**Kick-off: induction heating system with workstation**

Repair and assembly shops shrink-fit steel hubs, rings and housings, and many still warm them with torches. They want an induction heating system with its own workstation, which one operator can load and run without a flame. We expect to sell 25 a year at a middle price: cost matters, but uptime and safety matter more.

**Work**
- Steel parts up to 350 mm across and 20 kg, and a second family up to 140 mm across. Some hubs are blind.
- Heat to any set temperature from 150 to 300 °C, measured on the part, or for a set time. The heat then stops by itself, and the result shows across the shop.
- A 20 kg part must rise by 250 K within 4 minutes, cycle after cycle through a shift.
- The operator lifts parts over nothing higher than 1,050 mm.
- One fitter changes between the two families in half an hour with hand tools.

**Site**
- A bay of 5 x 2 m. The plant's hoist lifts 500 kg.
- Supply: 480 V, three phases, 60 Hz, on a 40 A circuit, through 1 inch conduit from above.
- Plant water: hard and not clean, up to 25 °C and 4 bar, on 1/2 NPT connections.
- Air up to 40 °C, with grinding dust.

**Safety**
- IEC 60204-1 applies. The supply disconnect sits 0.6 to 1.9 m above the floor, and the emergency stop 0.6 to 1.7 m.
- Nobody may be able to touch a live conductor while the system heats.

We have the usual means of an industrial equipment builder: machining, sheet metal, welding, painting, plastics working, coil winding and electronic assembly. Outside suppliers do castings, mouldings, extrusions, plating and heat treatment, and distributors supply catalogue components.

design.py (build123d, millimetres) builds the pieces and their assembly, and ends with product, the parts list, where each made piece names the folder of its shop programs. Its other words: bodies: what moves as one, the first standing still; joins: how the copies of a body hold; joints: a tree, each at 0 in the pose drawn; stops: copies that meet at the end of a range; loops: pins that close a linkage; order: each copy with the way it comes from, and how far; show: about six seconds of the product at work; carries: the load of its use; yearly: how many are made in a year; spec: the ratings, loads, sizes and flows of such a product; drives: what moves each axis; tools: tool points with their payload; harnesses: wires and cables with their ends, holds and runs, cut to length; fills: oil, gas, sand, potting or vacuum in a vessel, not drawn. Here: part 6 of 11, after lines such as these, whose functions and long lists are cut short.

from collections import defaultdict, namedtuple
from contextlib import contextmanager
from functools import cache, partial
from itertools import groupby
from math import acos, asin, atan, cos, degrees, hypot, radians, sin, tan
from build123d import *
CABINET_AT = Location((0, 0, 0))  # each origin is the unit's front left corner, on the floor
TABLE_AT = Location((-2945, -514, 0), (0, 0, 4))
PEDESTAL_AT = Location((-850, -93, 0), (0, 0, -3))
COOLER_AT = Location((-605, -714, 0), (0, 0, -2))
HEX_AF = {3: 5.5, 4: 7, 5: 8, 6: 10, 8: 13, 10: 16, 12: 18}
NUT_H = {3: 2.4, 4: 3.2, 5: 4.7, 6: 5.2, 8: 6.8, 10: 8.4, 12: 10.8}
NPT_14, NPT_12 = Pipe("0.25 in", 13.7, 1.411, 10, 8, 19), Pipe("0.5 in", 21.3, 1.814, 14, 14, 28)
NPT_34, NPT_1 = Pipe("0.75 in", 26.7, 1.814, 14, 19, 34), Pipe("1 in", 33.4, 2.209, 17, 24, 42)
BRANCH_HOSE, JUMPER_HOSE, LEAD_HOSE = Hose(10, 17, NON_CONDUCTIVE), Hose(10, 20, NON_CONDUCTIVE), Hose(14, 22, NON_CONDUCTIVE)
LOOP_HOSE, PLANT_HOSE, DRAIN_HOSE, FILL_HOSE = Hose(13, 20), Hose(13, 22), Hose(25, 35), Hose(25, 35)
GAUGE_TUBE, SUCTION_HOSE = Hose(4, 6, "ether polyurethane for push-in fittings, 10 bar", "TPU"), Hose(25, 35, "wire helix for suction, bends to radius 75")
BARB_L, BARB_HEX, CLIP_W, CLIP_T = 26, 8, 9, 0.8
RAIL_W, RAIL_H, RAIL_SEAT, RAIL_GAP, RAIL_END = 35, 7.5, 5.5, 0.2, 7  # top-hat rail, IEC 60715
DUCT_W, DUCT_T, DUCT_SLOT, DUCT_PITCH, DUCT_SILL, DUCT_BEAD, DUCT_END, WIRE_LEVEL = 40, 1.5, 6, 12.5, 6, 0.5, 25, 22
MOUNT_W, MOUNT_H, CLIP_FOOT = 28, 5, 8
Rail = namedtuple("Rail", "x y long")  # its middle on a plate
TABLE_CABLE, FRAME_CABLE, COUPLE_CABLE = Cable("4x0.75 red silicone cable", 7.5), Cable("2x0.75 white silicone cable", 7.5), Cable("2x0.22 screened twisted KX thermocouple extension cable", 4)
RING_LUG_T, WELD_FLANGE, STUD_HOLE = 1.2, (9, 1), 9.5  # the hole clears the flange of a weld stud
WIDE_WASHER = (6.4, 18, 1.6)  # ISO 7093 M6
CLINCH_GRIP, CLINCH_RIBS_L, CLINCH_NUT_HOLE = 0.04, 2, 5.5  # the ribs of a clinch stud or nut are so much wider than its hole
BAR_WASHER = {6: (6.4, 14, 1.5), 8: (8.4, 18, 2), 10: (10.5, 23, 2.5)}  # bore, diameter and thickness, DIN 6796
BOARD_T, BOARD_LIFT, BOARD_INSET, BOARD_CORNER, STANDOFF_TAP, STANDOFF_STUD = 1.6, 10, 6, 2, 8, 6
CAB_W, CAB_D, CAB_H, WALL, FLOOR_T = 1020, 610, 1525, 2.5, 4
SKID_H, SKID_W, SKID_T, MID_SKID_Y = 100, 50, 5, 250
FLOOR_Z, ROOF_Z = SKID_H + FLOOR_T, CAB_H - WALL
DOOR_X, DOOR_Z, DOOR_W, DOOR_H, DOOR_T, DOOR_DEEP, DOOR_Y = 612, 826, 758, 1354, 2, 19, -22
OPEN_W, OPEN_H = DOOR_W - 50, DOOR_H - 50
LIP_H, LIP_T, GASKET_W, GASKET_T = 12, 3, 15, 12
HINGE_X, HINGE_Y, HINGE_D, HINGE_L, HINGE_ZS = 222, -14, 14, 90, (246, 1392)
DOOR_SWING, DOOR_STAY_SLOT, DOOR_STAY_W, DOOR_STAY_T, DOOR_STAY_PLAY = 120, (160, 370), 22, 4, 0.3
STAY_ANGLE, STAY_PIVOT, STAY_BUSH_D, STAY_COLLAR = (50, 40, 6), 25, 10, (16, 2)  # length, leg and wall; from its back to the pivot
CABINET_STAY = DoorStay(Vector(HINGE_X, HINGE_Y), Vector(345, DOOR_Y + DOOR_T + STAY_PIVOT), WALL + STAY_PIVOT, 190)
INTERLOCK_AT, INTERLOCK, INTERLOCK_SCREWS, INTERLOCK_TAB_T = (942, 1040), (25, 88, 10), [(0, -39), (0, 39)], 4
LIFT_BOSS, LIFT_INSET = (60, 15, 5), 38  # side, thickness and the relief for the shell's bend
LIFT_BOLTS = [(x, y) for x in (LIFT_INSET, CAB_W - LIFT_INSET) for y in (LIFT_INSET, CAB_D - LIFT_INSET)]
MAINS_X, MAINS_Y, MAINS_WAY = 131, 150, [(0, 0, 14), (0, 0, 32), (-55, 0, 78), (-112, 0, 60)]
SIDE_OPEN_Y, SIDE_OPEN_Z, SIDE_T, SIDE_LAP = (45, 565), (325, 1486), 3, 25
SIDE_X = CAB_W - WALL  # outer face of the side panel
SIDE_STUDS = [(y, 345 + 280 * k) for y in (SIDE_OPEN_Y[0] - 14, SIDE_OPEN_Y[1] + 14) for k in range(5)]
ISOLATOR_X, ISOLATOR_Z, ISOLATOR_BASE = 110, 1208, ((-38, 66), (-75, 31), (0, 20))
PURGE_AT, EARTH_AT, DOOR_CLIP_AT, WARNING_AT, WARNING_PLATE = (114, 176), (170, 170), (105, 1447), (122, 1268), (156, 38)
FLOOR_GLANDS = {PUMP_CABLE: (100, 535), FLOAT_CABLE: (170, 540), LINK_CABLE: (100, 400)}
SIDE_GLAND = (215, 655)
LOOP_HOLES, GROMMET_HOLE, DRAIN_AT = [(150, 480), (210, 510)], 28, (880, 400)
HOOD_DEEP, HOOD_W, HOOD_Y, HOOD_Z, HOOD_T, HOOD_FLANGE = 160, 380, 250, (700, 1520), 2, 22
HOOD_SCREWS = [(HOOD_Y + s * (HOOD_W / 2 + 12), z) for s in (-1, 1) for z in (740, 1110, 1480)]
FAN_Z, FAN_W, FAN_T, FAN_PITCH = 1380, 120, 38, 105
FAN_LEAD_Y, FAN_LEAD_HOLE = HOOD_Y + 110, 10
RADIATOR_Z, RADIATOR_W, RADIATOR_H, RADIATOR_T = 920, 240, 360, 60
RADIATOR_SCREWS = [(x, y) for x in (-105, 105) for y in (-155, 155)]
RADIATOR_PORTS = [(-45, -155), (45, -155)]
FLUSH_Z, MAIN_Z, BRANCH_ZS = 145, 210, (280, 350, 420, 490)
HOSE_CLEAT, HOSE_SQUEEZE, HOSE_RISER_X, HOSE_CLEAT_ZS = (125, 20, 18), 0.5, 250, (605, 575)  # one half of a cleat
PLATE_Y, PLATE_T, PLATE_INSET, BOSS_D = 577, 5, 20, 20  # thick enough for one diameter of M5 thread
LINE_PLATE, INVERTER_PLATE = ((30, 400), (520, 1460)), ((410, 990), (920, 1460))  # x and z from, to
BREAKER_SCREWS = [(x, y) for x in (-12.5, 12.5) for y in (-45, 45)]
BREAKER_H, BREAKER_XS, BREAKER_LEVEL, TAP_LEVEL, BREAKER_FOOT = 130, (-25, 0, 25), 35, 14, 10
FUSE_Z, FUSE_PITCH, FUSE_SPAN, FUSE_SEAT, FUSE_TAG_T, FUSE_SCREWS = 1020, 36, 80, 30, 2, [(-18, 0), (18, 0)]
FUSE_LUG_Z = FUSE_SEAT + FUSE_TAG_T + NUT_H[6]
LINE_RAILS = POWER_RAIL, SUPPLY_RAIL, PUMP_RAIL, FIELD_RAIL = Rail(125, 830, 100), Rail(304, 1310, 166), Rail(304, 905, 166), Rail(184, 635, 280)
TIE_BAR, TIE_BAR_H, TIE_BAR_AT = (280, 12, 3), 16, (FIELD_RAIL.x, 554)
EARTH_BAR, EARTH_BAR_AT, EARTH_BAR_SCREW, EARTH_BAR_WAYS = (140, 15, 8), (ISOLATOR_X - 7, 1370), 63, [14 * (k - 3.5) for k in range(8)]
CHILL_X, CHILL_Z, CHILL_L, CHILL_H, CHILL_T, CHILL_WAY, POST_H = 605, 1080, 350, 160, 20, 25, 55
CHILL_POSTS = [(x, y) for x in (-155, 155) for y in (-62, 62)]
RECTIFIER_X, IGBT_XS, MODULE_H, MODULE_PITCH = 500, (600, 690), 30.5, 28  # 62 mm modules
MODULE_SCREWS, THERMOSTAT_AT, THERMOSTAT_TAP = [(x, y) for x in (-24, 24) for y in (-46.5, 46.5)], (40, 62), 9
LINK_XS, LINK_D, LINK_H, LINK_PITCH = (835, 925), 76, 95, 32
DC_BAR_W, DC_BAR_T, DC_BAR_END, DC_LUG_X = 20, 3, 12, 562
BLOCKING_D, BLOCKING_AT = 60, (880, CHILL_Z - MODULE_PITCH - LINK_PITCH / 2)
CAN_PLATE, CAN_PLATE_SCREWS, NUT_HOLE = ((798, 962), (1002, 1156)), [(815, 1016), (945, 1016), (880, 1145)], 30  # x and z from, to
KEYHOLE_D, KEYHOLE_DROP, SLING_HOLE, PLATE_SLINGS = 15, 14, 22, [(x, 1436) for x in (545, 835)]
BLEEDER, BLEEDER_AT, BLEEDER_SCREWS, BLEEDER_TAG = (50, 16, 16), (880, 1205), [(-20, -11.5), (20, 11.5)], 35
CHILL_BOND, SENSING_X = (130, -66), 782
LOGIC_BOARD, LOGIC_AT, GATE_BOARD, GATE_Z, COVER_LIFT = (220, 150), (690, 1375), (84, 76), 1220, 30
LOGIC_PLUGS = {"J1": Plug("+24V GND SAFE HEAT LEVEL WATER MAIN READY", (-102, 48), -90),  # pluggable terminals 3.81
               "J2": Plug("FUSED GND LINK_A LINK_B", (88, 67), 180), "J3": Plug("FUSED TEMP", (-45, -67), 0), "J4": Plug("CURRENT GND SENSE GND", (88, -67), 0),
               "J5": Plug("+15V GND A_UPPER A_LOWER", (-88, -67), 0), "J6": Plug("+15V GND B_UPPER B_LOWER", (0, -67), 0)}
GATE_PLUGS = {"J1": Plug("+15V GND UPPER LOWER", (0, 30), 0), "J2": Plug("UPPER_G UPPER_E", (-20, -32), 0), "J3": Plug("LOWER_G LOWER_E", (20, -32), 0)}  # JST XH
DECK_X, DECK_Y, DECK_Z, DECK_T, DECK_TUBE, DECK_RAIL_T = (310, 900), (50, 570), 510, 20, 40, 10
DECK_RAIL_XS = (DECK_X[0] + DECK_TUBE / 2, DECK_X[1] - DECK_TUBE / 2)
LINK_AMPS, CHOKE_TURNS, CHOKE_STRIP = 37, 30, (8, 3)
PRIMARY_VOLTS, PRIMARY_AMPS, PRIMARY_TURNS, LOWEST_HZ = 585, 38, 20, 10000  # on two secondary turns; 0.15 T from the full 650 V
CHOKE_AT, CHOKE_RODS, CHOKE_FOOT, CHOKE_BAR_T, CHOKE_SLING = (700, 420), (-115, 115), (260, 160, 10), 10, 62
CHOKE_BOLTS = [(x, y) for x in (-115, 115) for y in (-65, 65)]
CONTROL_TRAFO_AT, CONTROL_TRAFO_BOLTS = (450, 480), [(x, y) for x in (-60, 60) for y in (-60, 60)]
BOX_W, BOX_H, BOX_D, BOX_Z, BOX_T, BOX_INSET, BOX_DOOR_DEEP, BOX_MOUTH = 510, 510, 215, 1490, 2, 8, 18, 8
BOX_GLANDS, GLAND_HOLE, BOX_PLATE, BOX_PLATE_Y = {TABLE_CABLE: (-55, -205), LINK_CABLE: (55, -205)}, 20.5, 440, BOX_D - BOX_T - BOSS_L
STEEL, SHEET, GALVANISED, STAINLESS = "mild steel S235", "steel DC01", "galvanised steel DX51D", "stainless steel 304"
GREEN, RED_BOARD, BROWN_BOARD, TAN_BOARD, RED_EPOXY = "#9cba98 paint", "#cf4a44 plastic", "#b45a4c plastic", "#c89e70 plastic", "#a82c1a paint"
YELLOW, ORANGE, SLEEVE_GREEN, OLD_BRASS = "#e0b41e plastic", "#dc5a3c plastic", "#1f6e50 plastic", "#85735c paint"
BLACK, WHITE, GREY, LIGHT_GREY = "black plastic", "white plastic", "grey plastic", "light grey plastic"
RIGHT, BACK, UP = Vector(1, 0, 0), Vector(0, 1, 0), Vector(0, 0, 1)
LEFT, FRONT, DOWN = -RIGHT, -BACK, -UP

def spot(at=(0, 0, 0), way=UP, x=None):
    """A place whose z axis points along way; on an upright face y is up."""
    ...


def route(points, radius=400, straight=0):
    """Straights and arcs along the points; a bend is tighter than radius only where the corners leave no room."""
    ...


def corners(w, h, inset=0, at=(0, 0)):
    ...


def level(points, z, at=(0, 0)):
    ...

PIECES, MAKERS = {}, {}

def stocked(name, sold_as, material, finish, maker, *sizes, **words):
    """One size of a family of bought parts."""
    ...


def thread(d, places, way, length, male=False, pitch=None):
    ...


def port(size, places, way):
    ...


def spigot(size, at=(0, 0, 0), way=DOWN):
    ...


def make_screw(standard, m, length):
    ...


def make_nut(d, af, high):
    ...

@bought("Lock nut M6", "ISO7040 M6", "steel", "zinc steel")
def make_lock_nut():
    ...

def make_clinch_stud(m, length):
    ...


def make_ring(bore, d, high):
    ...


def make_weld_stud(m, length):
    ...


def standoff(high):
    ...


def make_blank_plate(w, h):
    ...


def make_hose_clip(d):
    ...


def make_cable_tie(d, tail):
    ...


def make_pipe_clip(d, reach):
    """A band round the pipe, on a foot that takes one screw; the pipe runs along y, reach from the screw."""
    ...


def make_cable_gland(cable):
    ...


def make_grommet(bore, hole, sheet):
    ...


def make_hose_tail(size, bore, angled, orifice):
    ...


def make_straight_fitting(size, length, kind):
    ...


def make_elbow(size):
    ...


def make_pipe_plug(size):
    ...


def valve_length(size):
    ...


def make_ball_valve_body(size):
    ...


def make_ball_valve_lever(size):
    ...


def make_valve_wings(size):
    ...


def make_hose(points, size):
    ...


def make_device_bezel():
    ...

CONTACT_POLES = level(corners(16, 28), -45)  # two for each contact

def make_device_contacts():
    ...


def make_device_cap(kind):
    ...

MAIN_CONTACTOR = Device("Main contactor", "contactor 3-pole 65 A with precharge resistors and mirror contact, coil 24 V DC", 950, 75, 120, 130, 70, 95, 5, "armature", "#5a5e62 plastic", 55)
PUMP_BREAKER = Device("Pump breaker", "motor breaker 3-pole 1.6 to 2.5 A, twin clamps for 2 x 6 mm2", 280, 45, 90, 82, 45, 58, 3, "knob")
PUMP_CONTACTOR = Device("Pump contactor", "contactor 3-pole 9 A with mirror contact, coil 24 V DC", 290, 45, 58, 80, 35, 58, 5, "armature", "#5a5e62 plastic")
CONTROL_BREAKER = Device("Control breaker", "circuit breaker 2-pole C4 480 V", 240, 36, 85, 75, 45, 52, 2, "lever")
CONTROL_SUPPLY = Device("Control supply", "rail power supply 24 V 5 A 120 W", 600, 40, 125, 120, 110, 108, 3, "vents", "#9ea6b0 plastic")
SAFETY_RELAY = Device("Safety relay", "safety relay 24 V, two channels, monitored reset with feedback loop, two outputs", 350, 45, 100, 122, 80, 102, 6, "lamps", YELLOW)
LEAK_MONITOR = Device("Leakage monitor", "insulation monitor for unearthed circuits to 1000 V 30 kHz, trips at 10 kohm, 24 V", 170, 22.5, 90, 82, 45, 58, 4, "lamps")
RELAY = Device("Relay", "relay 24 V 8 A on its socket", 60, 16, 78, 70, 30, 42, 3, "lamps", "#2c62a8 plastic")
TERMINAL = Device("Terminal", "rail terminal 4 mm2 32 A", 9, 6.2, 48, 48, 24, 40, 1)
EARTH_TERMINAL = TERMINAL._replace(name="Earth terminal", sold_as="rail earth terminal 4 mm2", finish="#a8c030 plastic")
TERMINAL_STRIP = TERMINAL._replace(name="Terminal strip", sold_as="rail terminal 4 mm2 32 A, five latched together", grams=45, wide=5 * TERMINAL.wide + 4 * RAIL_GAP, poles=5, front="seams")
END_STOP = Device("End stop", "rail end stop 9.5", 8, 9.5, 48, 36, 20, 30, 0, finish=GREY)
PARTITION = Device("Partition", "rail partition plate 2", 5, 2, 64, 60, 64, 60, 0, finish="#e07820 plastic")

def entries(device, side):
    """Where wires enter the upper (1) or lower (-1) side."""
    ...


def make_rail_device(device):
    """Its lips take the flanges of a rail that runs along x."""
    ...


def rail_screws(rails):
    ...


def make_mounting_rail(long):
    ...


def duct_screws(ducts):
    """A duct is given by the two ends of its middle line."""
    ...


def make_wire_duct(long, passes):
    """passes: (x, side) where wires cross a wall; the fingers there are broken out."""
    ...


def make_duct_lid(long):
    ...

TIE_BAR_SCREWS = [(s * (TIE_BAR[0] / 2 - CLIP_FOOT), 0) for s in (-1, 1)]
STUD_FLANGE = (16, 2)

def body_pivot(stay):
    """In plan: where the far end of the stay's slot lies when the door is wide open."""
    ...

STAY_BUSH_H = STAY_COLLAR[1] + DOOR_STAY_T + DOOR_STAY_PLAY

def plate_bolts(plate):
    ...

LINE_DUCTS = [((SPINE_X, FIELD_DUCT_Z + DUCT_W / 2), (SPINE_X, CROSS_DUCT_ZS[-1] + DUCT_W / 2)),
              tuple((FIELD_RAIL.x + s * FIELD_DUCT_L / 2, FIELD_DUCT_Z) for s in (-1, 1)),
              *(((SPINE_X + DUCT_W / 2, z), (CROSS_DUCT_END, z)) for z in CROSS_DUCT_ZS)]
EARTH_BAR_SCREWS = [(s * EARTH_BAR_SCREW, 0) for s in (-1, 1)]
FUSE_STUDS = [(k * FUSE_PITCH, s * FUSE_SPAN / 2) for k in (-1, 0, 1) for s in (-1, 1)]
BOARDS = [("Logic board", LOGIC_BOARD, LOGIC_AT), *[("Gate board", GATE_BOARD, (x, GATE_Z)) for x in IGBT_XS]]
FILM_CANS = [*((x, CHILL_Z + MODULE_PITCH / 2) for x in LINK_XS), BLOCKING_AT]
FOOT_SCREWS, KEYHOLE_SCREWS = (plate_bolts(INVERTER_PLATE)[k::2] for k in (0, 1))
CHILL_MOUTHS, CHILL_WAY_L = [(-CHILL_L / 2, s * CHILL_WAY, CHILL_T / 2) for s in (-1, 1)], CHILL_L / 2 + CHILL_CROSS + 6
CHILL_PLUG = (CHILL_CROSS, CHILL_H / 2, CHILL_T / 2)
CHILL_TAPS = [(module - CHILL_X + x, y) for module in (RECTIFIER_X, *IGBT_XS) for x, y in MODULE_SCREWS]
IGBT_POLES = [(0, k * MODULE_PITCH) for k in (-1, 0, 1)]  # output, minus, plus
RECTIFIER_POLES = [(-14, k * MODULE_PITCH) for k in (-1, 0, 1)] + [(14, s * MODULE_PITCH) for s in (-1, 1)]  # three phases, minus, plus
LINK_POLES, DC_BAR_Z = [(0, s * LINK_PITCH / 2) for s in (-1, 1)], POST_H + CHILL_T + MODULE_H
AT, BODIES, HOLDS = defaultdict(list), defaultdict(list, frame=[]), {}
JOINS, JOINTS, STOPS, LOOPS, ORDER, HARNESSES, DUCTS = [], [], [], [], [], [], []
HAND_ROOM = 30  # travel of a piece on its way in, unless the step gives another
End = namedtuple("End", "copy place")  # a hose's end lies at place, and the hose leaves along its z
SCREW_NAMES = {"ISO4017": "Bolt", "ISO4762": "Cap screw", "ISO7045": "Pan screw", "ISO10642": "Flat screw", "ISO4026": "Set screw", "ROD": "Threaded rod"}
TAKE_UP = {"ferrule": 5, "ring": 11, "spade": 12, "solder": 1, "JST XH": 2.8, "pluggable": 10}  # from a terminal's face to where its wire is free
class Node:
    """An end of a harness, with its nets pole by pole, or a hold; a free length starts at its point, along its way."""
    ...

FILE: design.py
class Bench:
    """Places pieces in a frame of its own, and enters them in the order of assembly."""

    steps, way_out = ORDER, []

    def __init__(self, frame=Location(), body="frame"):
        self.frame, self.body = frame, body

    def on(self, place=Location(), body=None):
        return Bench(self.frame * (place if isinstance(place, Location) else Location(place)), body or self.body)

    def point(self, p=(0, 0, 0)):
        return (self.frame * Location(Vector(p))).position

    def way(self, v):
        return self.point(v) - self.point()

    def step(self, copies, way):
        """way: the side that they come from (and how far), a list of moves outward, a word for what is laid in place, or None to go in with the last piece."""
        if way is None:
            Bench.steps[-1]["put"] += copies
        elif isinstance(way, (str, dict)):
            Bench.steps.append({"put": copies, **({"in_place": way} if isinstance(way, str) else way)})
        else:
            moves = [self.way(v) for v in way] if isinstance(way, list) else [self.way(way * (1 if way.length > 2 else HAND_ROOM)), *Bench.way_out]
            how = {"path": [list(v) for v in moves]} if moves[1:] else {"from": list(moves[0].normalized()), "travel": round(moves[0].length)}
            Bench.steps.append({"put": copies, **how})

    def fit(self, name, place=(0, 0, 0), way=UP, **joins):
        AT[name].append(self.on(place).frame)
        copy = f"{name}-{len(AT[name])}"
        BODIES[self.body].append(copy)
        JOINS.extend([copy, other, kind] for kind, others in joins.items() for other in ([others] if isinstance(others, str) else others))
        self.step([copy], way)
        return copy

    def fit_all(self, name, points, way, **joins):
        return [self.fit(name, spot(p, way), None if k else way, **joins) for k, p in enumerate(points)]

    @contextmanager
    def group(self, name, way):
        outer, Bench.steps = Bench.steps, []
        yield
        outer.append({"group": name, "steps": Bench.steps})
        Bench.steps = outer
        self.step(["@" + name], way)

    @contextmanager
    def reached_by(self, moves):
        """What is fitted meanwhile lies inside a housing, and leaves it by these further moves."""
        Bench.way_out = [self.way(v) for v in moves]
        yield
        Bench.way_out = []

    def joint(self, name, kind, at, axis, travel=None, **words):
        """A joint on this bench's body; gives the bench of what it moves."""
        JOINTS.append({"name": name, "type": kind, "on": self.body, "moves": name, "at": list(self.point(at)), "axis": list(self.way(axis)), **({"range": travel} if travel else {}), **words})
        return self.on(body=name)

    # fasteners: way points from the work to the head; those of the latch cam, stay pivots and fan, and the set screws, go in with thread locker
    def screws(self, standard, m, length, points, way, brass=False, paint=None, **joins):
        name = f"{SCREW_NAMES[standard]} M{m}x{length}" + " brass" * brass
        return self.fit_all(stocked(name, f"{standard} M{m}x{length}", *metal(brass, paint), make_screw, standard, m, length), points, way * (length + 3), **joins)

    def nuts(self, m, points, way, brass=False):
        return self.fit_all(stocked(f"Nut M{m}" + " brass" * brass, f"ISO4032 M{m}", *metal(brass), make_nut, m, HEX_AF[m], NUT_H[m]), points, way)

    def washers(self, m, points, way):
        """Conical, and drawn pressed flat: they keep a joint tight as it warms, cools and shakes. Gives the points on top of them."""
        self.fit_all(stocked(f"Conical washer M{m}", f"conical washer DIN 6796 M{m}, stainless", STAINLESS, "stainless", make_ring, *BAR_WASHER[m]), points, way)
        return [Vector(p) + way.normalized() * BAR_WASHER[m][2] for p in points]

    def wide_washers(self, points, way):
        """Gives the points on top of them."""
        self.fit_all(stocked("Washer M6 large", "large washer M6, 18 x 1.6, stainless", STAINLESS, "stainless", make_ring, *WIDE_WASHER), points, way)
        return [Vector(p) + way * WIDE_WASHER[2] for p in points]

    def panel_nuts(self, d, pitch, points, way):
        high = 3 + d // 10
        return self.fit_all(stocked(f"Panel nut {d}", f"panel nut {d} x {pitch}", "brass", "nickel", make_nut, d, round(1.2 * d + 3), high, threads=thread(d, [(0, 0, 0)], UP, high, pitch=pitch)), points, way)

    def studs(self, m, length, points, way, on, material):
        look = material.split()[0]
        name = f"Weld stud M{m}x{length} {look}"
        threads = thread(m, [(0, 0, 2)], UP, length - 2, True)
        return self.fit_all(stocked(name, f"weld stud M{m} x {length}, {material}", material, look, make_weld_stud, m, length, threads=threads), points, way, weld=on)

    def clinch_studs(self, m, length, points, way, on):
        """Pressed flush into the sheet's face, which looks along way, and painted with it."""
        name = stocked(f"Clinch stud M{m}x{length}", f"self-clinching stud M{m} x {length}", "steel", PIECES[on.rpartition("-")[0]]["finish"], make_clinch_stud, m, length,
                       threads=thread(m, [(0, 0, length)], DOWN, length - CLINCH_RIBS_L - 1, True))
        return [self.fit(name, spot(p, -way), None if k else way, press=on) for k, p in enumerate(points)]

    # wiring: holds, and the ends of wires
    def hold(self, at, along, **words):
        at, along = self.point(at), self.way(along)
        return Node(words.get("on") or next(iter(words.values()), "breakout"), {**words, "at": list(at), "along": list(along)}, at, along)

    def gland(self, cable, at, way, wall, way_out=()):
        name = stocked(f"Cable gland {cable.d}", f"cable gland M20 x 1.5, 6 to 13 mm, closed on {cable.d}", "PA6", GREY, make_cable_gland, cable.d, threads=thread(20, [(0, 0, 0)], DOWN, 10, True, 1.5))
        gland = self.fit(name, spot(at, way), way)
        with self.reached_by(way_out):
            self.panel_nuts(20, 1.5, [Vector(at) - way * wall], -way)
        return self.hold(Vector(at) + way * 5, way, by=gland)

    def cable_clip(self, cable, at, way, side, screw=True):
        """On the face that looks along way; the cable lies to that side of the screw."""
        here, reach = self.on(spot(at, way, side)), cable.d / 2 + CLIP_FOOT
        clip = here.fit(stocked(f"Cable clip {cable.d}", f"cable clip {cable.d} mm, one screw", "PA6", BLACK, make_pipe_clip, cable.d, reach))
        if screw:
            here.screws("ISO7045", 5, 8, [(0, 0, 2)], UP)  # tapped into a tube's wall, it carries the cable only
        return here.hold((reach, 0, cable.d / 2 + 2), BACK, by=clip)

    def tie_mounts(self, d, points, way, along, on, path=None):
        """For a bundle of diameter d, on the face that looks along way; path gives the way in to a point."""
        return [self.hold(Vector(p) + way * (MOUNT_H + d / 2), along, tie=self.fit("Tie mount", spot(p, way, along), path(p, way) if path else way, glue=on)) for p in points]

    def poles(self, on, by, points, out, nets, **words):
        """A terminal at each point whose net isn't -, or all wires at one point."""
        nets, out = nets.split(), self.way(out).normalized()
        used = [self.point(p) for p, net in zip(points, nets) if net != "-"]
        at, pins = sum(used, Vector()) / len(used), {"pins": {str(k): list(p) for k, p in enumerate(used, 1)}} if used[1:] else {}
        words = {**({"on": on} if on else {}), "by": by, "at": list(at), "along" if by == "splice" else "out": list(out), **pins, **words}
        return Node(on or by, words, at + out * TAKE_UP.get(by.split()[0], 0), out, [net for net in nets if net != "-"])

    def lugs(self, on, m, points, out, nets):
        """Ring lugs that lie square to this bench's z."""
        return self.poles(on, f"ring M{m}", points, out, nets, row=list(self.way(UP)))

    def earth_stud(self, on):
        stud = self.fit("Earth stud", weld=on)
        self.nuts(6, [(0, 0, STUD_FLANGE[1] + RING_LUG_T)], UP * 15)
        return self.lugs(stud, 6, [(0, 0, STUD_FLANGE[1])], FRONT, "PE")

    def plugs(self, board, plugs, way=None):
        """The ends on a board that lies at this bench: upright headers that look along way, or terminal headers at its edges."""
        ends = {}
        for ref, plug in plugs.items():
            here = self.on(Location((*plug.at, BOARD_T * (way != DOWN)), (0, 0, plug.turn)))
            free = way * (7 + TAKE_UP["JST XH"]) if way else FRONT * (8 + TAKE_UP["pluggable"]) + UP * 3.6
            ends[ref] = Node(f"{board} {ref}", {"board": board, "ref": ref}, here.point(free), here.way(way or FRONT), plug.nets.split())
        return ends

    def tie(self, d, place, on, tail=0):
        return self.fit(stocked(f"Cable tie {d}" + " long" * bool(tail), f"cable tie 7.6 wide, on {d} mm", "PA6", WHITE, make_cable_tie, d, tail), place, "tied", tie=on)

    def blank_plate(self, name, size, finish, at, way, on, along=None):
        return self.fit(stocked(name, f"self-adhesive sign plate {size[0]} x {size[1]}", "PVC", finish, make_blank_plate, *size), spot(at, way, along), way, glue=on)

    # water: each fitting screws into the port at this bench's origin; those with a port of their own give its bench
    def straight(self, kind, size, length, finish=OLD_BRASS, turn=0):
        name = f"{kind} {size.name} x {length}"
        self.fit(stocked(name, f"{kind.lower()} {size.name} NPT, {length} long", "brass", finish, make_straight_fitting, size, length, kind, threads=spigot(size) + port(size, [(0, 0, length)], DOWN)), Rotation(0, 0, turn))
        return self.on((0, 0, length))

    def elbow(self, size, turn, finish=OLD_BRASS):
        mouth = (size.body + 6, 0, size.body)
        self.fit(stocked(f"Elbow {size.name}", f"street elbow {size.name} NPT", "brass", finish, make_elbow, size, threads=spigot(size) + port(size, [mouth], LEFT)), Rotation(0, 0, turn))
        return self.on(Rotation(0, 0, turn) * spot(mouth, RIGHT, UP))

    def plug(self, size):
        self.fit(stocked(f"Plug {size.name}", f"socket pipe plug {size.name} NPT", "brass", "brass", make_pipe_plug, size, threads=spigot(size)))

    def ball_valve(self, joint, size, turn, stands_open=False):
        """The smallest size has a butterfly handle. Those that stand open lie in the loop, and are shut for service."""
        handle, maker = ("wings", make_valve_wings) if size is NPT_14 else ("lever", make_ball_valve_lever)
        sold_as, length, valve = f"ball valve {size.name} NPT, male and female, {handle}, 30 bar", valve_length(size), self.on(Rotation(0, 0, turn))
        body = valve.fit(stocked(f"Ball valve {size.name}", sold_as, "brass", OLD_BRASS, make_ball_valve_body, size, threads=spigot(size) + port(size, [(0, 0, length)], DOWN)))
        lever = valve.joint(joint, "hinge", (0, 0, size.body), LEFT if stands_open else RIGHT, [0, 90])
        pose = Location((0, 0, size.body), (90 * stands_open, 0, 0)) * Pos(0, 0, -size.body)
        JOINTS[-1]["holds_by"] = [body, lever.fit(stocked(f"Valve {handle} {size.name}", sold_as, STAINLESS, "#dc9c20 plastic", maker, size), pose, None)]
        return self.on((0, 0, length))

    def tail(self, size, hose, turn=None, orifice=False):
        """A hose tail; with turn, an angled one that points so many degrees from x."""
        name = f"{'Orifice hose' if orifice else 'Hose'} {'tail' if turn is None else 'elbow'} {size.name} x {hose.bore}"
        copy = self.fit(stocked(name, f"{name.lower()}, NPT, brass", "brass", "nickel", make_hose_tail, size, hose.bore, turn is not None, orifice, threads=spigot(size)), Rotation(0, 0, turn or 0))
        return End(copy, self.frame * (Pos(0, 0, BARB_HEX) if turn is None else Rotation(0, 0, turn) * spot((size.body / 2, 0, size.body / 2 + 5), RIGHT)))

    def way_between(self, start, via, end):
        """A number first or last in via is the straight length from that end."""
        def out(e, length):
            return (e.place * Pos(0, 0, length)).position
        points = [out(end if k else start, p) if isinstance(p, (int, float)) else self.point(p) for k, p in enumerate(via)]
        return [out(start, 0), *points, *([out(end, 0)] if end else [])]

    def hose(self, name, size, finish, start, via, end=None):
        """Hoses of one name have the same shape on their benches."""
        points, ends, axes = self.way_between(start, via, end), [e for e in (start, end) if e], Plane(self.frame)
        first, *_ = points = [axes.to_local_coords(p) for p in points]
        stocked(name, f"water hose {size.bore} x {size.d}, {size.grade}, cut to length as {name.lower()}", size.material, finish, make_hose, tuple(tuple(p - first) for p in points), size)
        copy = self.fit(name, first, "threaded", press=[e.copy for e in ends])
        for e in ends if size is not GAUGE_TUBE else []:  # that one is held by its push-in fittings
            Bench(e.place).fit(stocked(f"Hose clip {size.d}", f"worm-drive hose clip {size.d}", STAINLESS, "stainless", make_hose_clip, size.d), (0, 0, 8), {"along": copy}, clamp=copy)
        return copy

    # panels: the bench's z = 0 is the panel's face
    def device(self, joint, cap, at, panel):
        kind, colour = {"Selector knob": ("selector", BLACK), "Stop mushroom": ("mushroom", "#d83440 plastic"), "Red button": ("button", "#dc3440 plastic"),
                        "Green button": ("button", "#22a070 plastic"), "Blue button": ("button", "#2468b4 plastic")}[cap]
        sold_as = {"selector": "selector switch 22 mm, 2 positions, 1 NO", "mushroom": "emergency stop button 22 mm, 2 NC", "button": "push button 22 mm, spring return, 1 NO + 1 NC"}[kind]
        here = self.on((*at, 0))
        bezel = here.fit(stocked(f"{kind.title()} bezel", sold_as, "zinc", "#55555a paint" if self.body == "door" else "chrome", make_device_bezel, grams=25))
        moving = here.joint(joint, "hinge", (0, 0, 0), UP, [0, 90]) if kind == "selector" else here.joint(joint, "slide", (0, 0, 0), DOWN, [0, 4])
        JOINTS[-1]["holds_by"] = [bezel, moving.fit(stocked(cap, sold_as, "PC", colour, make_device_cap, kind), Rotation(0, 0, -45), None)]
        block_name = ("Mushroom contacts", sold_as) if kind == "mushroom" else ("Button contacts", "switch contact block 1 NO + 1 NC with collar, for 22 mm push buttons and selectors")
        contacts = here.fit(stocked(*block_name, "PA6", GREY, make_device_contacts, grams=25, threads=thread(22, [(0, 0, 0)], DOWN, 12, pitch=1.5)), (0, 0, -panel), DOWN)
        ENDS[joint] = partial(here.on((0, 0, -panel)).poles, contacts, "ferrule", CONTACT_POLES, DOWN)
        PIECES[f"{kind.title()} bezel"]["threads"] = thread(22, [(0, 0, 0)], DOWN, 14, True, 1.5)

    # mounting plates: the bench's z = 0 is the plate's face
    def rail(self, rail, *devices):
        """The devices stand side by side between two end stops; gives the copy and the bench of each."""
        here, row, fitted = self.on((rail.x, rail.y, 0)), [END_STOP, *devices, END_STOP], []
        on, x = here.fit(stocked(f"Mounting rail {rail.long}", f"top-hat rail 35 x 7.5, {rail.long} long", "steel", "zinc steel", make_mounting_rail, rail.long)), -sum(d.wide + RAIL_GAP for d in row) / 2
        here.screws("ISO7045", 5, 8, level(rail_screws([Rail(0, 0, rail.long)]), 1), UP)
        for device in row:
            seat = here.on((x + (device.wide + RAIL_GAP) / 2, 0, 0))
            fitted.append((seat.fit(stocked(device.name, device.sold_as, "PA6-GF30 V0", device.finish, make_rail_device, device, grams=device.grams), snap=on), seat))
            x += device.wide + RAIL_GAP
        return fitted[1:-1]

    def switchgear(self, rail, *devices):
        """Gives for each device a function that ends wires in its upper (1) or lower (-1) side, from a pole on."""
        def ends(device, copy, seat, side, nets, pole=1):
            return seat.poles(copy, "ferrule", entries(device, side)[pole - 1:], BACK * side, nets)
        return [partial(ends, device, *fitted) for device, fitted in zip(devices, self.rail(rail, *devices))]

    def strip(self, rail, **cables):
        """Terminals for the nets of each cable, and a partition for each |; gives the ends on their upper side, five poles at most, and each cable's end on the lower."""
        def ends(group, side):
            return Bench().poles(group[0][1], "ferrule", [seat.point(entries(device, side)[k]) for *_, seat, device, k in group], self.way(BACK * side), " ".join(net for net, *_ in group))
        kinds = ({"PE": EARTH_TERMINAL, "|": PARTITION}.get(net, TERMINAL) for nets in cables.values() for net in nets.split())
        devices = []
        for kind, run in groupby(kinds):
            ways = len(list(run))
            strips, singles = divmod(ways, TERMINAL_STRIP.poles) if kind is TERMINAL else (0, ways)
            devices += [TERMINAL_STRIP] * strips + [kind] * singles
        fitted = ((*each, device, k) for device, each in zip(devices, self.rail(rail, *devices)) for k in range(device.poles or 1))
        groups = {name: [(net, *each) for net, each in zip(nets.split(), fitted) if net != "|"] for name, nets in cables.items()}
        sizes = {name: 4 if len(group) % 5 == 1 else 5 for name, group in groups.items()}
        return [ends(group[k:k + sizes[name]], 1) for name, group in groups.items() for k in range(0, len(group), sizes[name])], {name: ends(group, -1) for name, group in groups.items()}

    def ducts(self, lines):
        """Gives for each a function that puts its lid on."""
        lids = []
        for start, end in (map(Vector, line) for line in lines):
            here, long = self.on(spot(start, UP, end - start)), round((end - start).length)
            passes = next((duct.passes for duct in DUCTS if duct.long == long), [])  # ducts of one length are notched alike
            sold_as = f"slotted wire duct 40 x 40 with lid, {long} long"
            DUCTS.append(Duct(here.fit(stocked(f"Wire duct {long}", sold_as, "PVC", GREY, make_wire_duct, long, passes)), Plane(here.frame), long, passes))
            lids.append(partial(here.fit, stocked(f"Duct lid {long}", sold_as, "PVC", GREY, make_duct_lid, long), snap=DUCTS[-1].copy))
        self.screws("ISO7045", 5, 8, level(duct_screws(lines), DUCT_T), UP)
        return lids


class Duct(namedtuple("Duct", "copy plane long passes")):
    def holds(self, p):
        x, y, z = self.plane.to_local_coords(p)
        return 0 <= x <= self.long and abs(y) < DUCT_W / 2 and 0 < z < DUCT_W

    def lets_through(self, points):
        """Notes where a way along these points crosses its walls."""
        local = [self.plane.to_local_coords(p) for p in points]
        for a, b in zip(local, local[1:]):
            for side in (-1, 1):
                if min(a.Y, b.Y) < side * DUCT_W / 2 <= max(a.Y, b.Y):
                    x, _, z = a + (b - a) * ((side * DUCT_W / 2 - a.Y) / (b.Y - a.Y))
                    self.passes.extend([(x, side)] * (0 < x < self.long and 0 < z < DUCT_W))


# the wire in a panel and the amps, by the first word of a net's name
CIRCUITS = {"MAINS": ("10 mm2 600 V black", 30), "DC": ("10 mm2 600 V black", LINK_AMPS), "PRIMARY": ("16 mm2 litz silicone 1000 V black", PRIMARY_AMPS),
            "TAP": ("6 mm2 600 V black", 3),  # under 3 m in ducts, to breakers of 2.5 and 4 A: IEC 60204-1, 7.2.8
            "LEAK": ("1 mm2 silicone 1000 V orange", 0.01), "SAFE": ("0.75 mm2 blue", 1), "PUMP": ("1 mm2 600 V black", 1.7), "480V": ("1 mm2 600 V black", 0.5), "120V": ("1 mm2 600 V red", 2),
            "BLEED": ("1 mm2 600 V black", 0.03), "PE": ("2.5 mm2 600 V green-yellow", 0), "+24V": ("0.75 mm2 blue", 1), "GND": ("0.75 mm2 white", 1)}
SIGNAL, FINE = ("0.5 mm2 blue", 0.2), "AWG22"
CORES, MAINS_CORES = "white brown green yellow grey pink blue red black violet".split(), "brown black grey blue".split()
COUPLE_CORES = "yellow", "red"  # nickel-chromium and nickel-aluminium, ASTM E230
BRANCH_LEAD = 18  # a branch leaves its trunk so far before it turns off


class Loom:
    """A harness, laid after the piece that is put last before its runs. Corners are given as (x, y, z) on its bench, or as a Vector in the product's frame."""

    def __init__(self, name, bench, beside_mains=False):
        self.bench, self.beside_mains, self.names, self.words = bench, beside_mains, {}, {"name": name, "ends": {}, "holds": {}, "runs": []}
        HARNESSES.append(self.words)

    def name(self, node):
        if node not in self.names:
            twins = sum(other.name == node.name for other in self.names)
            self.names[node] = node.name.replace(".", "_") + f" ({twins + 1})" * bool(twins)
            self.words["ends" if node.nets else "holds"][self.names[node]] = node.words
        return self.names[node]

    def place(self, p):
        return p.at if isinstance(p, Node) else p if isinstance(p, Vector) else self.bench.point(p)

    def run(self, start, *via, bend=20, **words):
        """Ends, holds and corners in turn. A free length follows from the corners and the bend radius, unless a number gives it."""
        listed, points, given = [self.name(start)], [start.at], None
        for p in via:
            if isinstance(p, int):
                given = p
            elif isinstance(p, Node) or (self.place(p) - points[-1]).length > 3:
                points.append(self.place(p))
            if isinstance(p, Node):
                for duct in DUCTS:
                    duct.lets_through(points)
                    words = {"in": duct.copy} if duct.holds(start.at) and duct.holds(via[-1].at) else words
                listed += [given or round(sum(edge.length for edge in route(points, bend))), *map(list, points[1:-1]), self.name(p)]
                points, given = [p.at], None
        self.words["runs"].append({"via": listed, **words} if words else listed)
        self.words["after"] = Bench.steps[-1]["put"][-1]
        return self

    def comb(self, point, toward, branches):
        """Gathers branches into a trunk that runs through the point toward its root. A branch is an end, or a list of a node and
        the corners after it; the trunk is given back as one."""
        point, toward, group = self.place(point), self.bench.way(toward), []

        def reach(branch):
            branch = [branch, branch.ahead((point - branch.at).dot(branch.way))] if isinstance(branch, Node) else branch
            return [*branch, point + toward * (self.place(branch[-1]) - point).dot(toward)]
        waiting = sorted(map(reach, branches), key=lambda branch: branch[-1].dot(toward))
        for branch, following in zip(waiting, waiting[1:] + [None]):
            group.append(branch)
            if group[1:] and (not following or (following[-1] - branch[-1]).length > BRANCH_LEAD + 4):
                breakout = Bench().hold(branch[-1] + toward * BRANCH_LEAD, toward)
                for each in group:
                    self.run(*each, breakout, bend=BRANCH_LEAD / 2, dressed=True)
                group = [[breakout]]
        return group[0]

    def wire(self, a, b, size=None):
        """From pole to pole, each given as (end, index)."""
        nets = [end.nets[k] for end, k in (a, b)]
        usual, amps = CIRCUITS.get(nets[0].split("_")[0], SIGNAL)
        if self.beside_mains and " V " not in usual:
            usual = usual.replace("mm2", "mm2 600 V")
        if size == FINE:
            size, amps = f"{FINE} {'black' if 'GND' in nets else 'red'}", SIGNAL[1]
        self.words.setdefault("wires", []).append([">".join(dict.fromkeys(nets)), *(f"{self.name(end)}.{k + 1}" for end, k in (a, b)), size or usual, amps])

    def chain(self, feed=None, earths=(), **sizes):
        """Each net goes from end to end, wherever its name stands, and starts at the end feed if that has it.
        The PE poles of the ends earths share a bar or rail, and each takes one protective conductor."""
        poles = defaultdict(list)
        for end in sorted((node for node in self.names if node.nets), key=lambda node: node is not feed):
            for k, net in enumerate(end.nets):
                poles[net].append((end, k))
        for net, row in poles.items():
            pairs = zip(row, row[1:])
            if net == "PE" and earths:
                pairs = zip((pole for pole in row if pole[0] in earths), (pole for pole in row if pole[0] not in earths), strict=True)
            for a, b in pairs:
                self.wire(a, b, sizes.get(net))

    def fan_out(self, plug, *ends, cable=None):
        """The plug's poles go in turn to those of the ends, as fine wires or as one cable for each end."""
        first = 0
        for end in ends:
            pairs = [((plug, first + k), (end, k)) for k in range(len(end.nets))]
            first += len(pairs)
            if not cable:
                for pair in pairs:
                    self.wire(*pair, FINE)
                continue
            colours = iter(MAINS_CORES if "600 V" in cable.kind else COUPLE_CORES if cable is COUPLE_CABLE else CORES)
            cores = [[">".join(dict.fromkeys((plug.nets[i], net))), str(i + 1), str(k + 1), "green-yellow" if net == "PE" else next(colours), CIRCUITS.get(net.split("_")[0], SIGNAL)[1]]
                     for ((_, i), (_, k)), net in zip(pairs, end.nets)]
            self.words.setdefault("cables", []).append({**cable._asdict(), "from": self.name(plug), "to": self.name(end), "cores": cores})


def lay_cable(name, bench, cable, *via):
    Loom(name, bench).run(*via, bend=50).fan_out(via[0], via[-1], cable=cable)


def pin_hinges(base, latch_edge):
    """The door that was put last is hooked in at its latch, swung shut and pinned."""
    ORDER[-1]["turn"] = {"at": list(latch_edge), "axis": list(UP), "angle": 3}
    for k, place in enumerate(AT[base], 1):
        Bench().fit("Hinge pin", place, UP * HINGE_L, press=f"{base}-{k}")


def close_pivot(seat):
    """Washer and screw are drawn tight on the bush, and leave the stay free."""
    seat.screws("ISO4762", 6, 16, seat.wide_washers([UP * STAY_BUSH_H], UP), UP)


def fit_stay(stay, door, catch):
    """The stay turns on its door, and slides on the bush catch of the body."""
    name, seat, along = f"{door.body} stay", door.on(stay.on_door + UP * stay.seat), (body_pivot(stay) - stay.on_door).normalized()
    seat.fit("Stay bush")
    bar = seat.joint(name, "hinge", UP * STAY_COLLAR[1], UP).fit("Door stay", spot(UP * STAY_COLLAR[1], UP, along))
    close_pivot(seat)
    LOOPS.append({"between": [name, "frame"], "type": "slot", "at": list(door.point(body_pivot(stay) + UP * (stay.seat + STAY_COLLAR[1]))), "axis": list(UP), "along": list(door.way(along))})
    STOPS.append({"joint": door.body, "at": DOOR_SWING, "between": [bar, catch]})


def metal(brass, paint=None):
    return ("brass", "brass") if brass else ("steel", paint or "zinc steel")


CABINET, TABLE, PEDESTAL, COOLER = (Bench(frame) for frame in (CABINET_AT, TABLE_AT, PEDESTAL_AT, COOLER_AT))
PLATES, BOX_INSIDE = CABINET.on(spot((0, PLATE_Y, 0), FRONT)), PEDESTAL.on(spot((BOX_W / 2, BOX_PLATE_Y - PLATE_T, BOX_Z), FRONT))
ENDS = {}  # hose tails, terminals and plugs that hoses and wires reach later


def through_door(*moves):
    """Moves inside the cabinet, then out by the door."""
    return [*moves, FRONT * (CAB_D + 100)]


def weld_cabinet():
    c = CABINET
    skids = [c.fit("Skid", Location((CAB_W / 2, y, 0), (0, 0, 180 * bool(y)))) for y in (0, MID_SKID_Y, CAB_D)]
    with c.group("floor", UP):
        floor = c.fit("Cabinet floor", (0, 0, SKID_H), weld=skids)
        c.fit_all("Drain socket", [(*DRAIN_AT, SKID_H)], DOWN, weld=floor)
        c.fit_all("Plate boss", level(CHOKE_BOLTS, SKID_H, CHOKE_AT), DOWN, weld=floor)
        c.clinch_studs(6, 16, level(CONTROL_TRAFO_BOLTS, SKID_H, CONTROL_TRAFO_AT), DOWN, floor)
    for x in DECK_RAIL_XS:
        legs = [c.fit("Deck leg", (x, y, FLOOR_Z), weld=floor) for y in (DECK_Y[0] + DECK_TUBE / 2, DECK_Y[1] - DECK_TUBE / 2)]
        c.fit("Deck rail", (x, 0, DECK_Z - DECK_T - DECK_RAIL_T), weld=legs)
    c.fit("Hose arm", (DECK_RAIL_XS[0], 0, BRANCH_ZS[0] - HOSE_CLEAT[2]), BACK, weld="Deck leg-1")
    shell = c.fit("Cabinet shell", weld=floor)
    c.clinch_studs(6, 16, [(CAB_W, y, z) for y, z in SIDE_STUDS], RIGHT, shell)
    c.clinch_studs(6, 16, [(EARTH_AT[0], WALL, EARTH_AT[1])], BACK, shell)
    with c.reached_by([BACK * CAB_D]):
        c.fit_all("Clinch nut M4", [(WALL, y, z) for y, z in HOOD_SCREWS], RIGHT, press=shell)
    back = c.fit("Cabinet back", spot((0, CAB_D, FLOOR_Z), FRONT), BACK, weld=[floor, shell])
    for x, z in plate_bolts(LINE_PLATE) + plate_bolts(INVERTER_PLATE):
        c.fit("Plate boss", spot((x, CAB_D - WALL, z), FRONT), [FRONT * 100, UP * CAB_H], weld=back)
    bosses = [c.fit("Lifting boss", Location((x, y, ROOF_Z - LIFT_BOSS[1]), (0, 0, turn)), weld=[shell, back] if y > CAB_D / 2 else shell) for (x, y), turn in zip(LIFT_BOLTS, (0, 270, 90, 180))]
    c.fit("Cabinet roof", (0, 0, ROOF_Z), weld=[shell, back, *bosses])
    c.fit_all("Lip upright", [(DOOR_X + s * (OPEN_W + LIP_T) / 2, 0, DOOR_Z) for s in (-1, 1)], FRONT, weld=shell)
    c.fit_all("Lip rail", [(DOOR_X, 0, DOOR_Z + s * (OPEN_H + LIP_T) / 2) for s in (-1, 1)], FRONT, weld=shell)
    c.fit_all("Purge boss", [(PURGE_AT[0], 0, PURGE_AT[1])], FRONT, weld=shell)
    for z in HINGE_ZS:
        c.fit("Door hinge base", (HINGE_X, HINGE_Y, z), FRONT, weld=shell)
    c.fit("Stay angle", spot((body_pivot(CABINET_STAY).X, WALL, CABINET_STAY.seat), DOWN, LEFT), through_door(UP * 100), weld=shell)
    interlock = c.on(spot((INTERLOCK_AT[0], WALL, INTERLOCK_AT[1]), FRONT))
    interlock.fit("Interlock tab", way=DOWN, weld=shell)
    interlock.fit("Door interlock")
    interlock.screws("ISO7045", 4, 10, level(INTERLOCK_SCREWS, INTERLOCK[2] / 2), UP)
    c.screws("ISO4017", 12, 20, level(LIFT_BOLTS, CAB_H), UP, paint=GREEN)
    earth = c.on(spot((EARTH_AT[0], 0, EARTH_AT[1]), FRONT))
    ENDS["plant earth"] = earth.lugs(*earth.nuts(6, [(0, 0, 0)], UP), 6, [(0, 0, NUT_H[6])], FRONT, "PE")
    earth.nuts(6, earth.washers(6, [(0, 0, NUT_H[6] + RING_LUG_T)], UP), UP)
    c.fit("Mains elbow", (MAINS_X, MAINS_Y, CAB_H))
    c.panel_nuts(NPT_1.d, NPT_1.pitch, [(MAINS_X, MAINS_Y, ROOF_Z)], DOWN)
    for x, y in LOOP_HOLES:
        c.fit(stocked("Hose grommet", "rubber grommet 21 x 28 for 4 mm sheet", "rubber EPDM", BLACK, make_grommet, LOOP_HOSE.d + 1, GROMMET_HOLE, FLOOR_T), (x, y, FLOOR_Z), snap=floor)
    for cable, (x, y) in FLOOR_GLANDS.items():
        HOLDS["floor", cable] = c.gland(cable, (x, y, SKID_H), DOWN, FLOOR_T, through_door(UP * 100, RIGHT * (280 - x)))


def fit_air_cooler():
    core, fan = CABINET.on(spot((0, HOOD_Y, RADIATOR_Z), LEFT)), CABINET.on(spot((0, HOOD_Y, FAN_Z), LEFT))
    core.fit("Air cooler core")
    core.screws("ISO7045", 5, 12, level(RADIATOR_SCREWS, -WALL), DOWN)
    fan.fit("Fan frame")
    fan.joint("fan", "hinge", (0, 0, 20), UP).fit("Fan rotor", way=None)
    fan.screws("ISO7045", 4, 10, level(corners(FAN_PITCH, FAN_PITCH), -WALL), DOWN)
    CABINET.fit(stocked("Wire grommet", "rubber grommet 6 x 10 for 2.5 mm sheet", "rubber EPDM", BLACK, make_grommet, 6, FAN_LEAD_HOLE, WALL), spot((0, FAN_LEAD_Y, FAN_Z), LEFT), LEFT, snap="Cabinet shell-1")
    with CABINET.group("hood", LEFT):
        hood = CABINET.fit("Cooler hood", (0, HOOD_Y, 0))
        CABINET.fit("Hood end", (-HOOD_DEEP / 2, HOOD_Y, HOOD_Z[0]), DOWN, weld=hood)
        CABINET.fit("Hood end", (-HOOD_DEEP / 2, HOOD_Y, HOOD_Z[1] - HOOD_T), weld=hood)
    CABINET.screws("ISO7045", 4, 10, [(-HOOD_T, y, z) for y, z in HOOD_SCREWS], LEFT)
    ENDS["air cooler"] = [CABINET.on(spot((0, HOOD_Y + y, RADIATOR_Z + z), RIGHT)).tail(NPT_14, BRANCH_HOSE) for y, z in RADIATOR_PORTS]


LINK_NETS = "+24V GND STOP1_DOOR STOP1 STOP2_DOOR STOP2 RESET RUN_PUMP HEAT STANDBY PE"  # between cabinet and control box

def fit_switchgear():
    side = CABINET.on(spot((SIDE_X, 0, 0), RIGHT))
    CABINET.fit("Side panel", side.frame, through_door(LEFT * 14, FRONT * 12, LEFT * 86, DOWN * 60))
    side.nuts(6, level(SIDE_STUDS, -SIDE_T), DOWN)
    HOLDS["side"] = CABINET.gland(FRAME_CABLE, (SIDE_X, *SIDE_GLAND), RIGHT, SIDE_T, through_door(LEFT * 100))
    p = PLATES
    with CABINET.group("line plate", through_door(FRONT * 20, RIGHT * 300)):
        p.fit("Line plate")
        p.fit("Main breaker", (ISOLATOR_X, ISOLATOR_Z, 0))
        p.screws("ISO7045", 5, 16, level(BREAKER_SCREWS, BREAKER_FOOT, (ISOLATOR_X, ISOLATOR_Z)), UP * 5)
        fuses = p.on((ISOLATOR_X, FUSE_Z, 0))
        fuses.fit("Fuse base")
        fuses.screws("ISO7045", 5, 16, level(FUSE_SCREWS, 12), UP)
        fuses.fit_all("Fast fuse", [(k * FUSE_PITCH, 0, FUSE_SEAT) for k in (-1, 0, 1)], UP)
        fuses.nuts(6, level(FUSE_STUDS, FUSE_SEAT + FUSE_TAG_T), UP, brass=True)  # these carry the current
        fuses.nuts(6, fuses.washers(6, level(FUSE_STUDS, FUSE_LUG_Z + RING_LUG_T), UP), UP)
        ENDS["line gear"] = [*p.switchgear(POWER_RAIL, MAIN_CONTACTOR), *p.switchgear(PUMP_RAIL, PUMP_BREAKER, PUMP_CONTACTOR, LEAK_MONITOR, RELAY, RELAY),
                             *p.switchgear(SUPPLY_RAIL, CONTROL_BREAKER, CONTROL_SUPPLY, SAFETY_RELAY, RELAY)]
        ENDS["line strip"], ENDS["field"] = p.strip(FIELD_RAIL, water="+24V PRESSURE", fan="SAFE GND", cans="PRESSURE CANS", flow="CANS FLOW", cool="FLOW COOL", pump="| PUMP_U PUMP_V PUMP_W PE", link=LINK_NETS,
                                                    tank="+24V LEVEL", trafo="| 480V_1 480V_2 120V_L 120V_N PE", door="STOP1_FEED STOP1_DOOR STOP2_FEED STOP2_DOOR", frame="COOL FRAME")
        ENDS["line lids"] = p.ducts(LINE_DUCTS)
        p.fit("Tie bar", (*TIE_BAR_AT, 0))
        p.screws("ISO7045", 5, 8, level(TIE_BAR_SCREWS, TIE_BAR[2], TIE_BAR_AT), UP)
        bar = p.on((*EARTH_BAR_AT, 0))
        bar.fit("Earth bar")
        bar.screws("ISO7045", 5, 16, level(EARTH_BAR_SCREWS, EARTH_BAR[2]), UP)
        bar.screws("ISO7045", 5, 8, [(x, 0, EARTH_BAR[2] + RING_LUG_T) for x in EARTH_BAR_WAYS], UP)
    with CABINET.reached_by(through_door(FRONT * 150, RIGHT * 260)):
        p.screws("ISO4762", 8, 16, level(plate_bolts(LINE_PLATE), 0), UP)


BLEEDER_LUGS = [(LINK_XS[0], LINK_PITCH / 2), (LINK_XS[1], -LINK_PITCH / 2)]  # plus and minus


def fit_inverter():
    p = PLATES
    chill, face, between = p.on((CHILL_X, CHILL_Z, POST_H)), POST_H + CHILL_T, CHILL_Z + MODULE_PITCH / 2
    with CABINET.reached_by(through_door(FRONT * 150, LEFT * 60)):
        p.screws("ISO4762", 8, 16, level(KEYHOLE_SCREWS, 0), UP)  # they stand two turns loose until the plate hangs on them
    with CABINET.group("inverter", through_door(UP * KEYHOLE_DROP, FRONT * 160, LEFT * 90 + DOWN * KEYHOLE_DROP)):
        p.fit("Inverter plate")
        HOLDS["sensing"] = p.tie_mounts(8, [(SENSING_X, CHILL_Z + k * 120, 0) for k in (1, 0, -1)], UP, FRONT, "Inverter plate-1")
        p.fit("Bleed resistor", (*BLEEDER_AT, 0))
        p.screws("ISO7045", 3, 6, level(BLEEDER_SCREWS, 2, BLEEDER_AT), UP)
        chill.fit_all("Insulator post", level(CHILL_POSTS, -POST_H), UP)
        chill.screws("ISO4762", 8, 16, level(CHILL_POSTS, -POST_H - PLATE_T), DOWN)
        chill.fit("Chill plate")
        chill.screws("ISO4762", 8, 30, level(CHILL_POSTS, CHILL_T), UP)
        chill.on(spot(CHILL_PLUG, BACK)).plug(NPT_14)
        ENDS["chill plate"] = [chill.on(spot(mouth, LEFT)).tail(NPT_14, BRANCH_HOSE) for mouth in CHILL_MOUTHS]
        p.fit("Rectifier", (RECTIFIER_X, CHILL_Z, face))
        p.fit_all("IGBT module", [(x, CHILL_Z, face) for x in IGBT_XS], UP)
        p.screws("ISO4762", 6, 16, p.washers(6, level(CHILL_TAPS, face + 6, (CHILL_X, CHILL_Z)), UP), UP)
        chill.fit("Thermostat", (*THERMOSTAT_AT, CHILL_T))
        chill.screws("ISO4762", 6, 16, chill.washers(6, [(*CHILL_BOND, CHILL_T + RING_LUG_T)], UP), UP)
        ENDS["chill bond"] = chill.lugs("Chill plate-1", 6, [(*CHILL_BOND, CHILL_T)], FRONT, "PE")
        with p.group("film capacitors", UP):
            p.fit("Capacitor plate")
            p.fit_all("Link capacitor", level(FILM_CANS[:2], PLATE_T), UP)
            p.fit("Blocking capacitor", (*BLOCKING_AT, PLATE_T))
            p.nuts(12, level(FILM_CANS, 0), DOWN)
        p.screws("ISO7045", 5, 12, level(CAN_PLATE_SCREWS, PLATE_T), UP)
        p.fit("Bridge bar", (0, CHILL_Z - MODULE_PITCH, DC_BAR_Z))
        p.screws("ISO4762", 6, 12, p.washers(6, [(x, CHILL_Z - MODULE_PITCH, DC_BAR_Z + DC_BAR_T) for x in (IGBT_XS[1], BLOCKING_AT[0])], UP), UP)
        p.fit("Plus bar", (0, CHILL_Z + MODULE_PITCH, DC_BAR_Z))
        p.screws("ISO4762", 6, 12, p.washers(6, level(RECTIFIER_POLES[4:], DC_BAR_Z + DC_BAR_T, (RECTIFIER_X, CHILL_Z)), UP), UP)
        with p.group("minus bar", UP):
            p.fit("Minus bar", (0, CHILL_Z, DC_BAR_Z))
            p.screws("ISO4762", 6, 12, p.washers(6, [(DC_LUG_X, CHILL_Z, DC_BAR_Z + DC_BAR_T + RING_LUG_T)], UP), UP)
            p.nuts(6, [(DC_LUG_X, CHILL_Z, DC_BAR_Z)], DOWN)
        lugged = [(RECTIFIER_X + x, y) for x, y in RECTIFIER_POLES[:4]] + [(IGBT_XS[0], -MODULE_PITCH), (BLOCKING_AT[0], -MODULE_PITCH - LINK_PITCH)]
        p.screws("ISO4762", 6, 12, p.washers(6, level(lugged, DC_BAR_Z + RING_LUG_T, (0, CHILL_Z)), UP), UP)
        p.fit_all("Snubber", [(x, between, DC_BAR_Z + DC_BAR_T) for x in IGBT_XS], UP)
        p.screws("ISO4762", 6, 12, p.washers(6, [q for x in IGBT_XS for q in level(IGBT_POLES[1:], DC_BAR_Z + DC_BAR_T + 1, (x, CHILL_Z))], UP), UP)
        p.screws("ISO4762", 6, 12, p.washers(6, [(x, between + y, DC_BAR_Z + DC_BAR_T + RING_LUG_T * ((x, y) in BLEEDER_LUGS)) for x in LINK_XS for _, y in LINK_POLES], UP), UP)
        for name, size, at in BOARDS:
            holes, top = corners(*size, BOARD_INSET, at), BOARD_LIFT + BOARD_T
            p.fit_all(standoff(BOARD_LIFT), level(holes, 0), UP)
            seat = p.on((*at, BOARD_LIFT))
            board = seat.fit(name)
            ENDS[board] = seat.plugs(board, LOGIC_PLUGS) if name == "Logic board" else seat.plugs(board, GATE_PLUGS, UP)
            if name == "Logic board":
                p.fit_all(standoff(COVER_LIFT), level(holes, top), UP)
                p.fit("Board cover", (*at, top + COVER_LIFT))
                top += COVER_LIFT + 2
            p.screws("ISO7045", 3, 6, level(holes, top), UP)
    with CABINET.reached_by(through_door(FRONT * 150, LEFT * 60)):
        p.screws("ISO4762", 8, 16, level(FOOT_SCREWS, 0), UP)
